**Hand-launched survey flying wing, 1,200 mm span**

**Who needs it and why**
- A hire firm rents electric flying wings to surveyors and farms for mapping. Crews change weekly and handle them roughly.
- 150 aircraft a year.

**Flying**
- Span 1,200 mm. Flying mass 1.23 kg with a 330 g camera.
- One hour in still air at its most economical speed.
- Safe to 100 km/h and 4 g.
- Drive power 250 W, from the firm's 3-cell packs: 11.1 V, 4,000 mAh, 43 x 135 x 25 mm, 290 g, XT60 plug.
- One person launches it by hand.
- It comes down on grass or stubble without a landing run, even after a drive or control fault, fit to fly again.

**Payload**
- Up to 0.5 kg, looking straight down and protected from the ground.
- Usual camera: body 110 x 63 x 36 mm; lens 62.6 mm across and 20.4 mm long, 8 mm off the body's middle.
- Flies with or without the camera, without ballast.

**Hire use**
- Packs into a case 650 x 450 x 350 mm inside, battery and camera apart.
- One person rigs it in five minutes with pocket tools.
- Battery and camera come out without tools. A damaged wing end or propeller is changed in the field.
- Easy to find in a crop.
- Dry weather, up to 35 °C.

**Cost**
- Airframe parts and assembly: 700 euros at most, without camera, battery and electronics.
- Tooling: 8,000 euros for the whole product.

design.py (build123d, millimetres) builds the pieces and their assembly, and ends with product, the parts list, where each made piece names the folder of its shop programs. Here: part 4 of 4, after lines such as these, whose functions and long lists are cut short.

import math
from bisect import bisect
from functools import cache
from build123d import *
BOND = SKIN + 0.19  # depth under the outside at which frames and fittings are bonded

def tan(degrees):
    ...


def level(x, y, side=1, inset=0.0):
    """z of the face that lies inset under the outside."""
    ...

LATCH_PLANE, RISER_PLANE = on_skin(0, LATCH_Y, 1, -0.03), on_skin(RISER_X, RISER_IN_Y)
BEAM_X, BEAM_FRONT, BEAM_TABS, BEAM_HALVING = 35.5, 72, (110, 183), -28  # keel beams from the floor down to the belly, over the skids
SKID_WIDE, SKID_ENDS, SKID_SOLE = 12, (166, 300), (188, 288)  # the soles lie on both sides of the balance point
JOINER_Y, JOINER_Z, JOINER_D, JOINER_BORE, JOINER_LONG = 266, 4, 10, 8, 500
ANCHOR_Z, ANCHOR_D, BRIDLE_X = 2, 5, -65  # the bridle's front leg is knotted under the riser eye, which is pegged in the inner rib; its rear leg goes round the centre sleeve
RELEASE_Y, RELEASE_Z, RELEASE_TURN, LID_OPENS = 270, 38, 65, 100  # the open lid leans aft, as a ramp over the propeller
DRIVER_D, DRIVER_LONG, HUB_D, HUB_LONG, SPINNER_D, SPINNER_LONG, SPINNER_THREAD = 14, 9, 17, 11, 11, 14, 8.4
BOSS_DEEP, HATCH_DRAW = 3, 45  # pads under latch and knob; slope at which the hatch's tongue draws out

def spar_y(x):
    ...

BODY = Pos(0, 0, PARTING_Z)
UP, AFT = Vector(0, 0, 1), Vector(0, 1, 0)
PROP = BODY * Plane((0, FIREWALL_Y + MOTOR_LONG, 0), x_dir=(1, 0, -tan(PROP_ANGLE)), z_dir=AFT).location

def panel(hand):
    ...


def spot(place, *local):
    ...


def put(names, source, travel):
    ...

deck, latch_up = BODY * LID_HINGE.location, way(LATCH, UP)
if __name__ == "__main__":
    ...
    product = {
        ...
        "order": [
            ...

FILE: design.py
            put("@hatch", (0, -1, tan(HATCH_DRAW)), 80), put("Latch-1", latch_up, 15), put("Friction ring-1", latch_up, 15), put("Latch screw-1", latch_up, 20),
            put("Propeller driver-1", AFT, 35), put("Propeller-1", AFT, 30), put("Spinner nut-1", AFT, 20)],
        "show": [
            {"move": {"propeller": 720}, "seconds": 1, "steady": True},
            {"move": {"propeller": 1440, "port servo": 38, "starboard servo": 38}, "seconds": 1, "steady": True},
            {"move": {"propeller": 2160, "port servo": -38, "starboard servo": 38}, "seconds": 1, "steady": True},
            {"move": {"propeller": 2880, "port servo": 38, "starboard servo": -38}, "seconds": 1, "steady": True},
            {"move": {"propeller": 3240, "port servo": 0, "starboard servo": 0}, "seconds": 0.8},
            {"move": {"release": RELEASE_TURN}, "seconds": 0.4},
            {"move": {"lid": LID_OPENS}, "seconds": 0.8}],
        "spec": {"size": [1200, 520, 130], "grams": 900 + 330, "volts": 11.1, "watts": 250, "run_hours": 1,
                 "loads": [  # full thrust; a panel's lift and the payload at 4 g; the canopy opening at top speed, on either leg; the landing on each skid, and a blade's strike in it
                     {"on": "Motor stator-1", "newtons": 10, "way": [0, -1, 0]},
                     {"on": "Spar-1", "newtons": 20, "way": [0, 0, 1], "at": spot(panel(1), 350, spar_y(350), 0)},
                     {"on": "Camera cradle-1", "newtons": 20, "way": [0, 0, -1]},
                     {"on": "Centre sleeve-1", "newtons": 170, "way": [0, 1, 0.5], "at": spot(BODY, BRIDLE_X, JOINER_Y, JOINER_Z)},
                     {"on": "Riser eye-1", "newtons": 170, "way": [0, 1, 0.5], "at": spot(BODY, RISER_PLANE.origin)},
                     {"on": "Floor beam-1", "newtons": 350, "way": [0, 0, 1], "at": spot(BODY, BEAM_X, sum(SKID_SOLE) / 2, level(BEAM_X, sum(SKID_SOLE) / 2, -1, BOND))},
                     {"on": "Motor stator-1", "newtons": 100, "way": [0, 0, 1], "at": spot(PROP, 0, 0, DRIVER_LONG + HUB_LONG / 2)}]},
    }
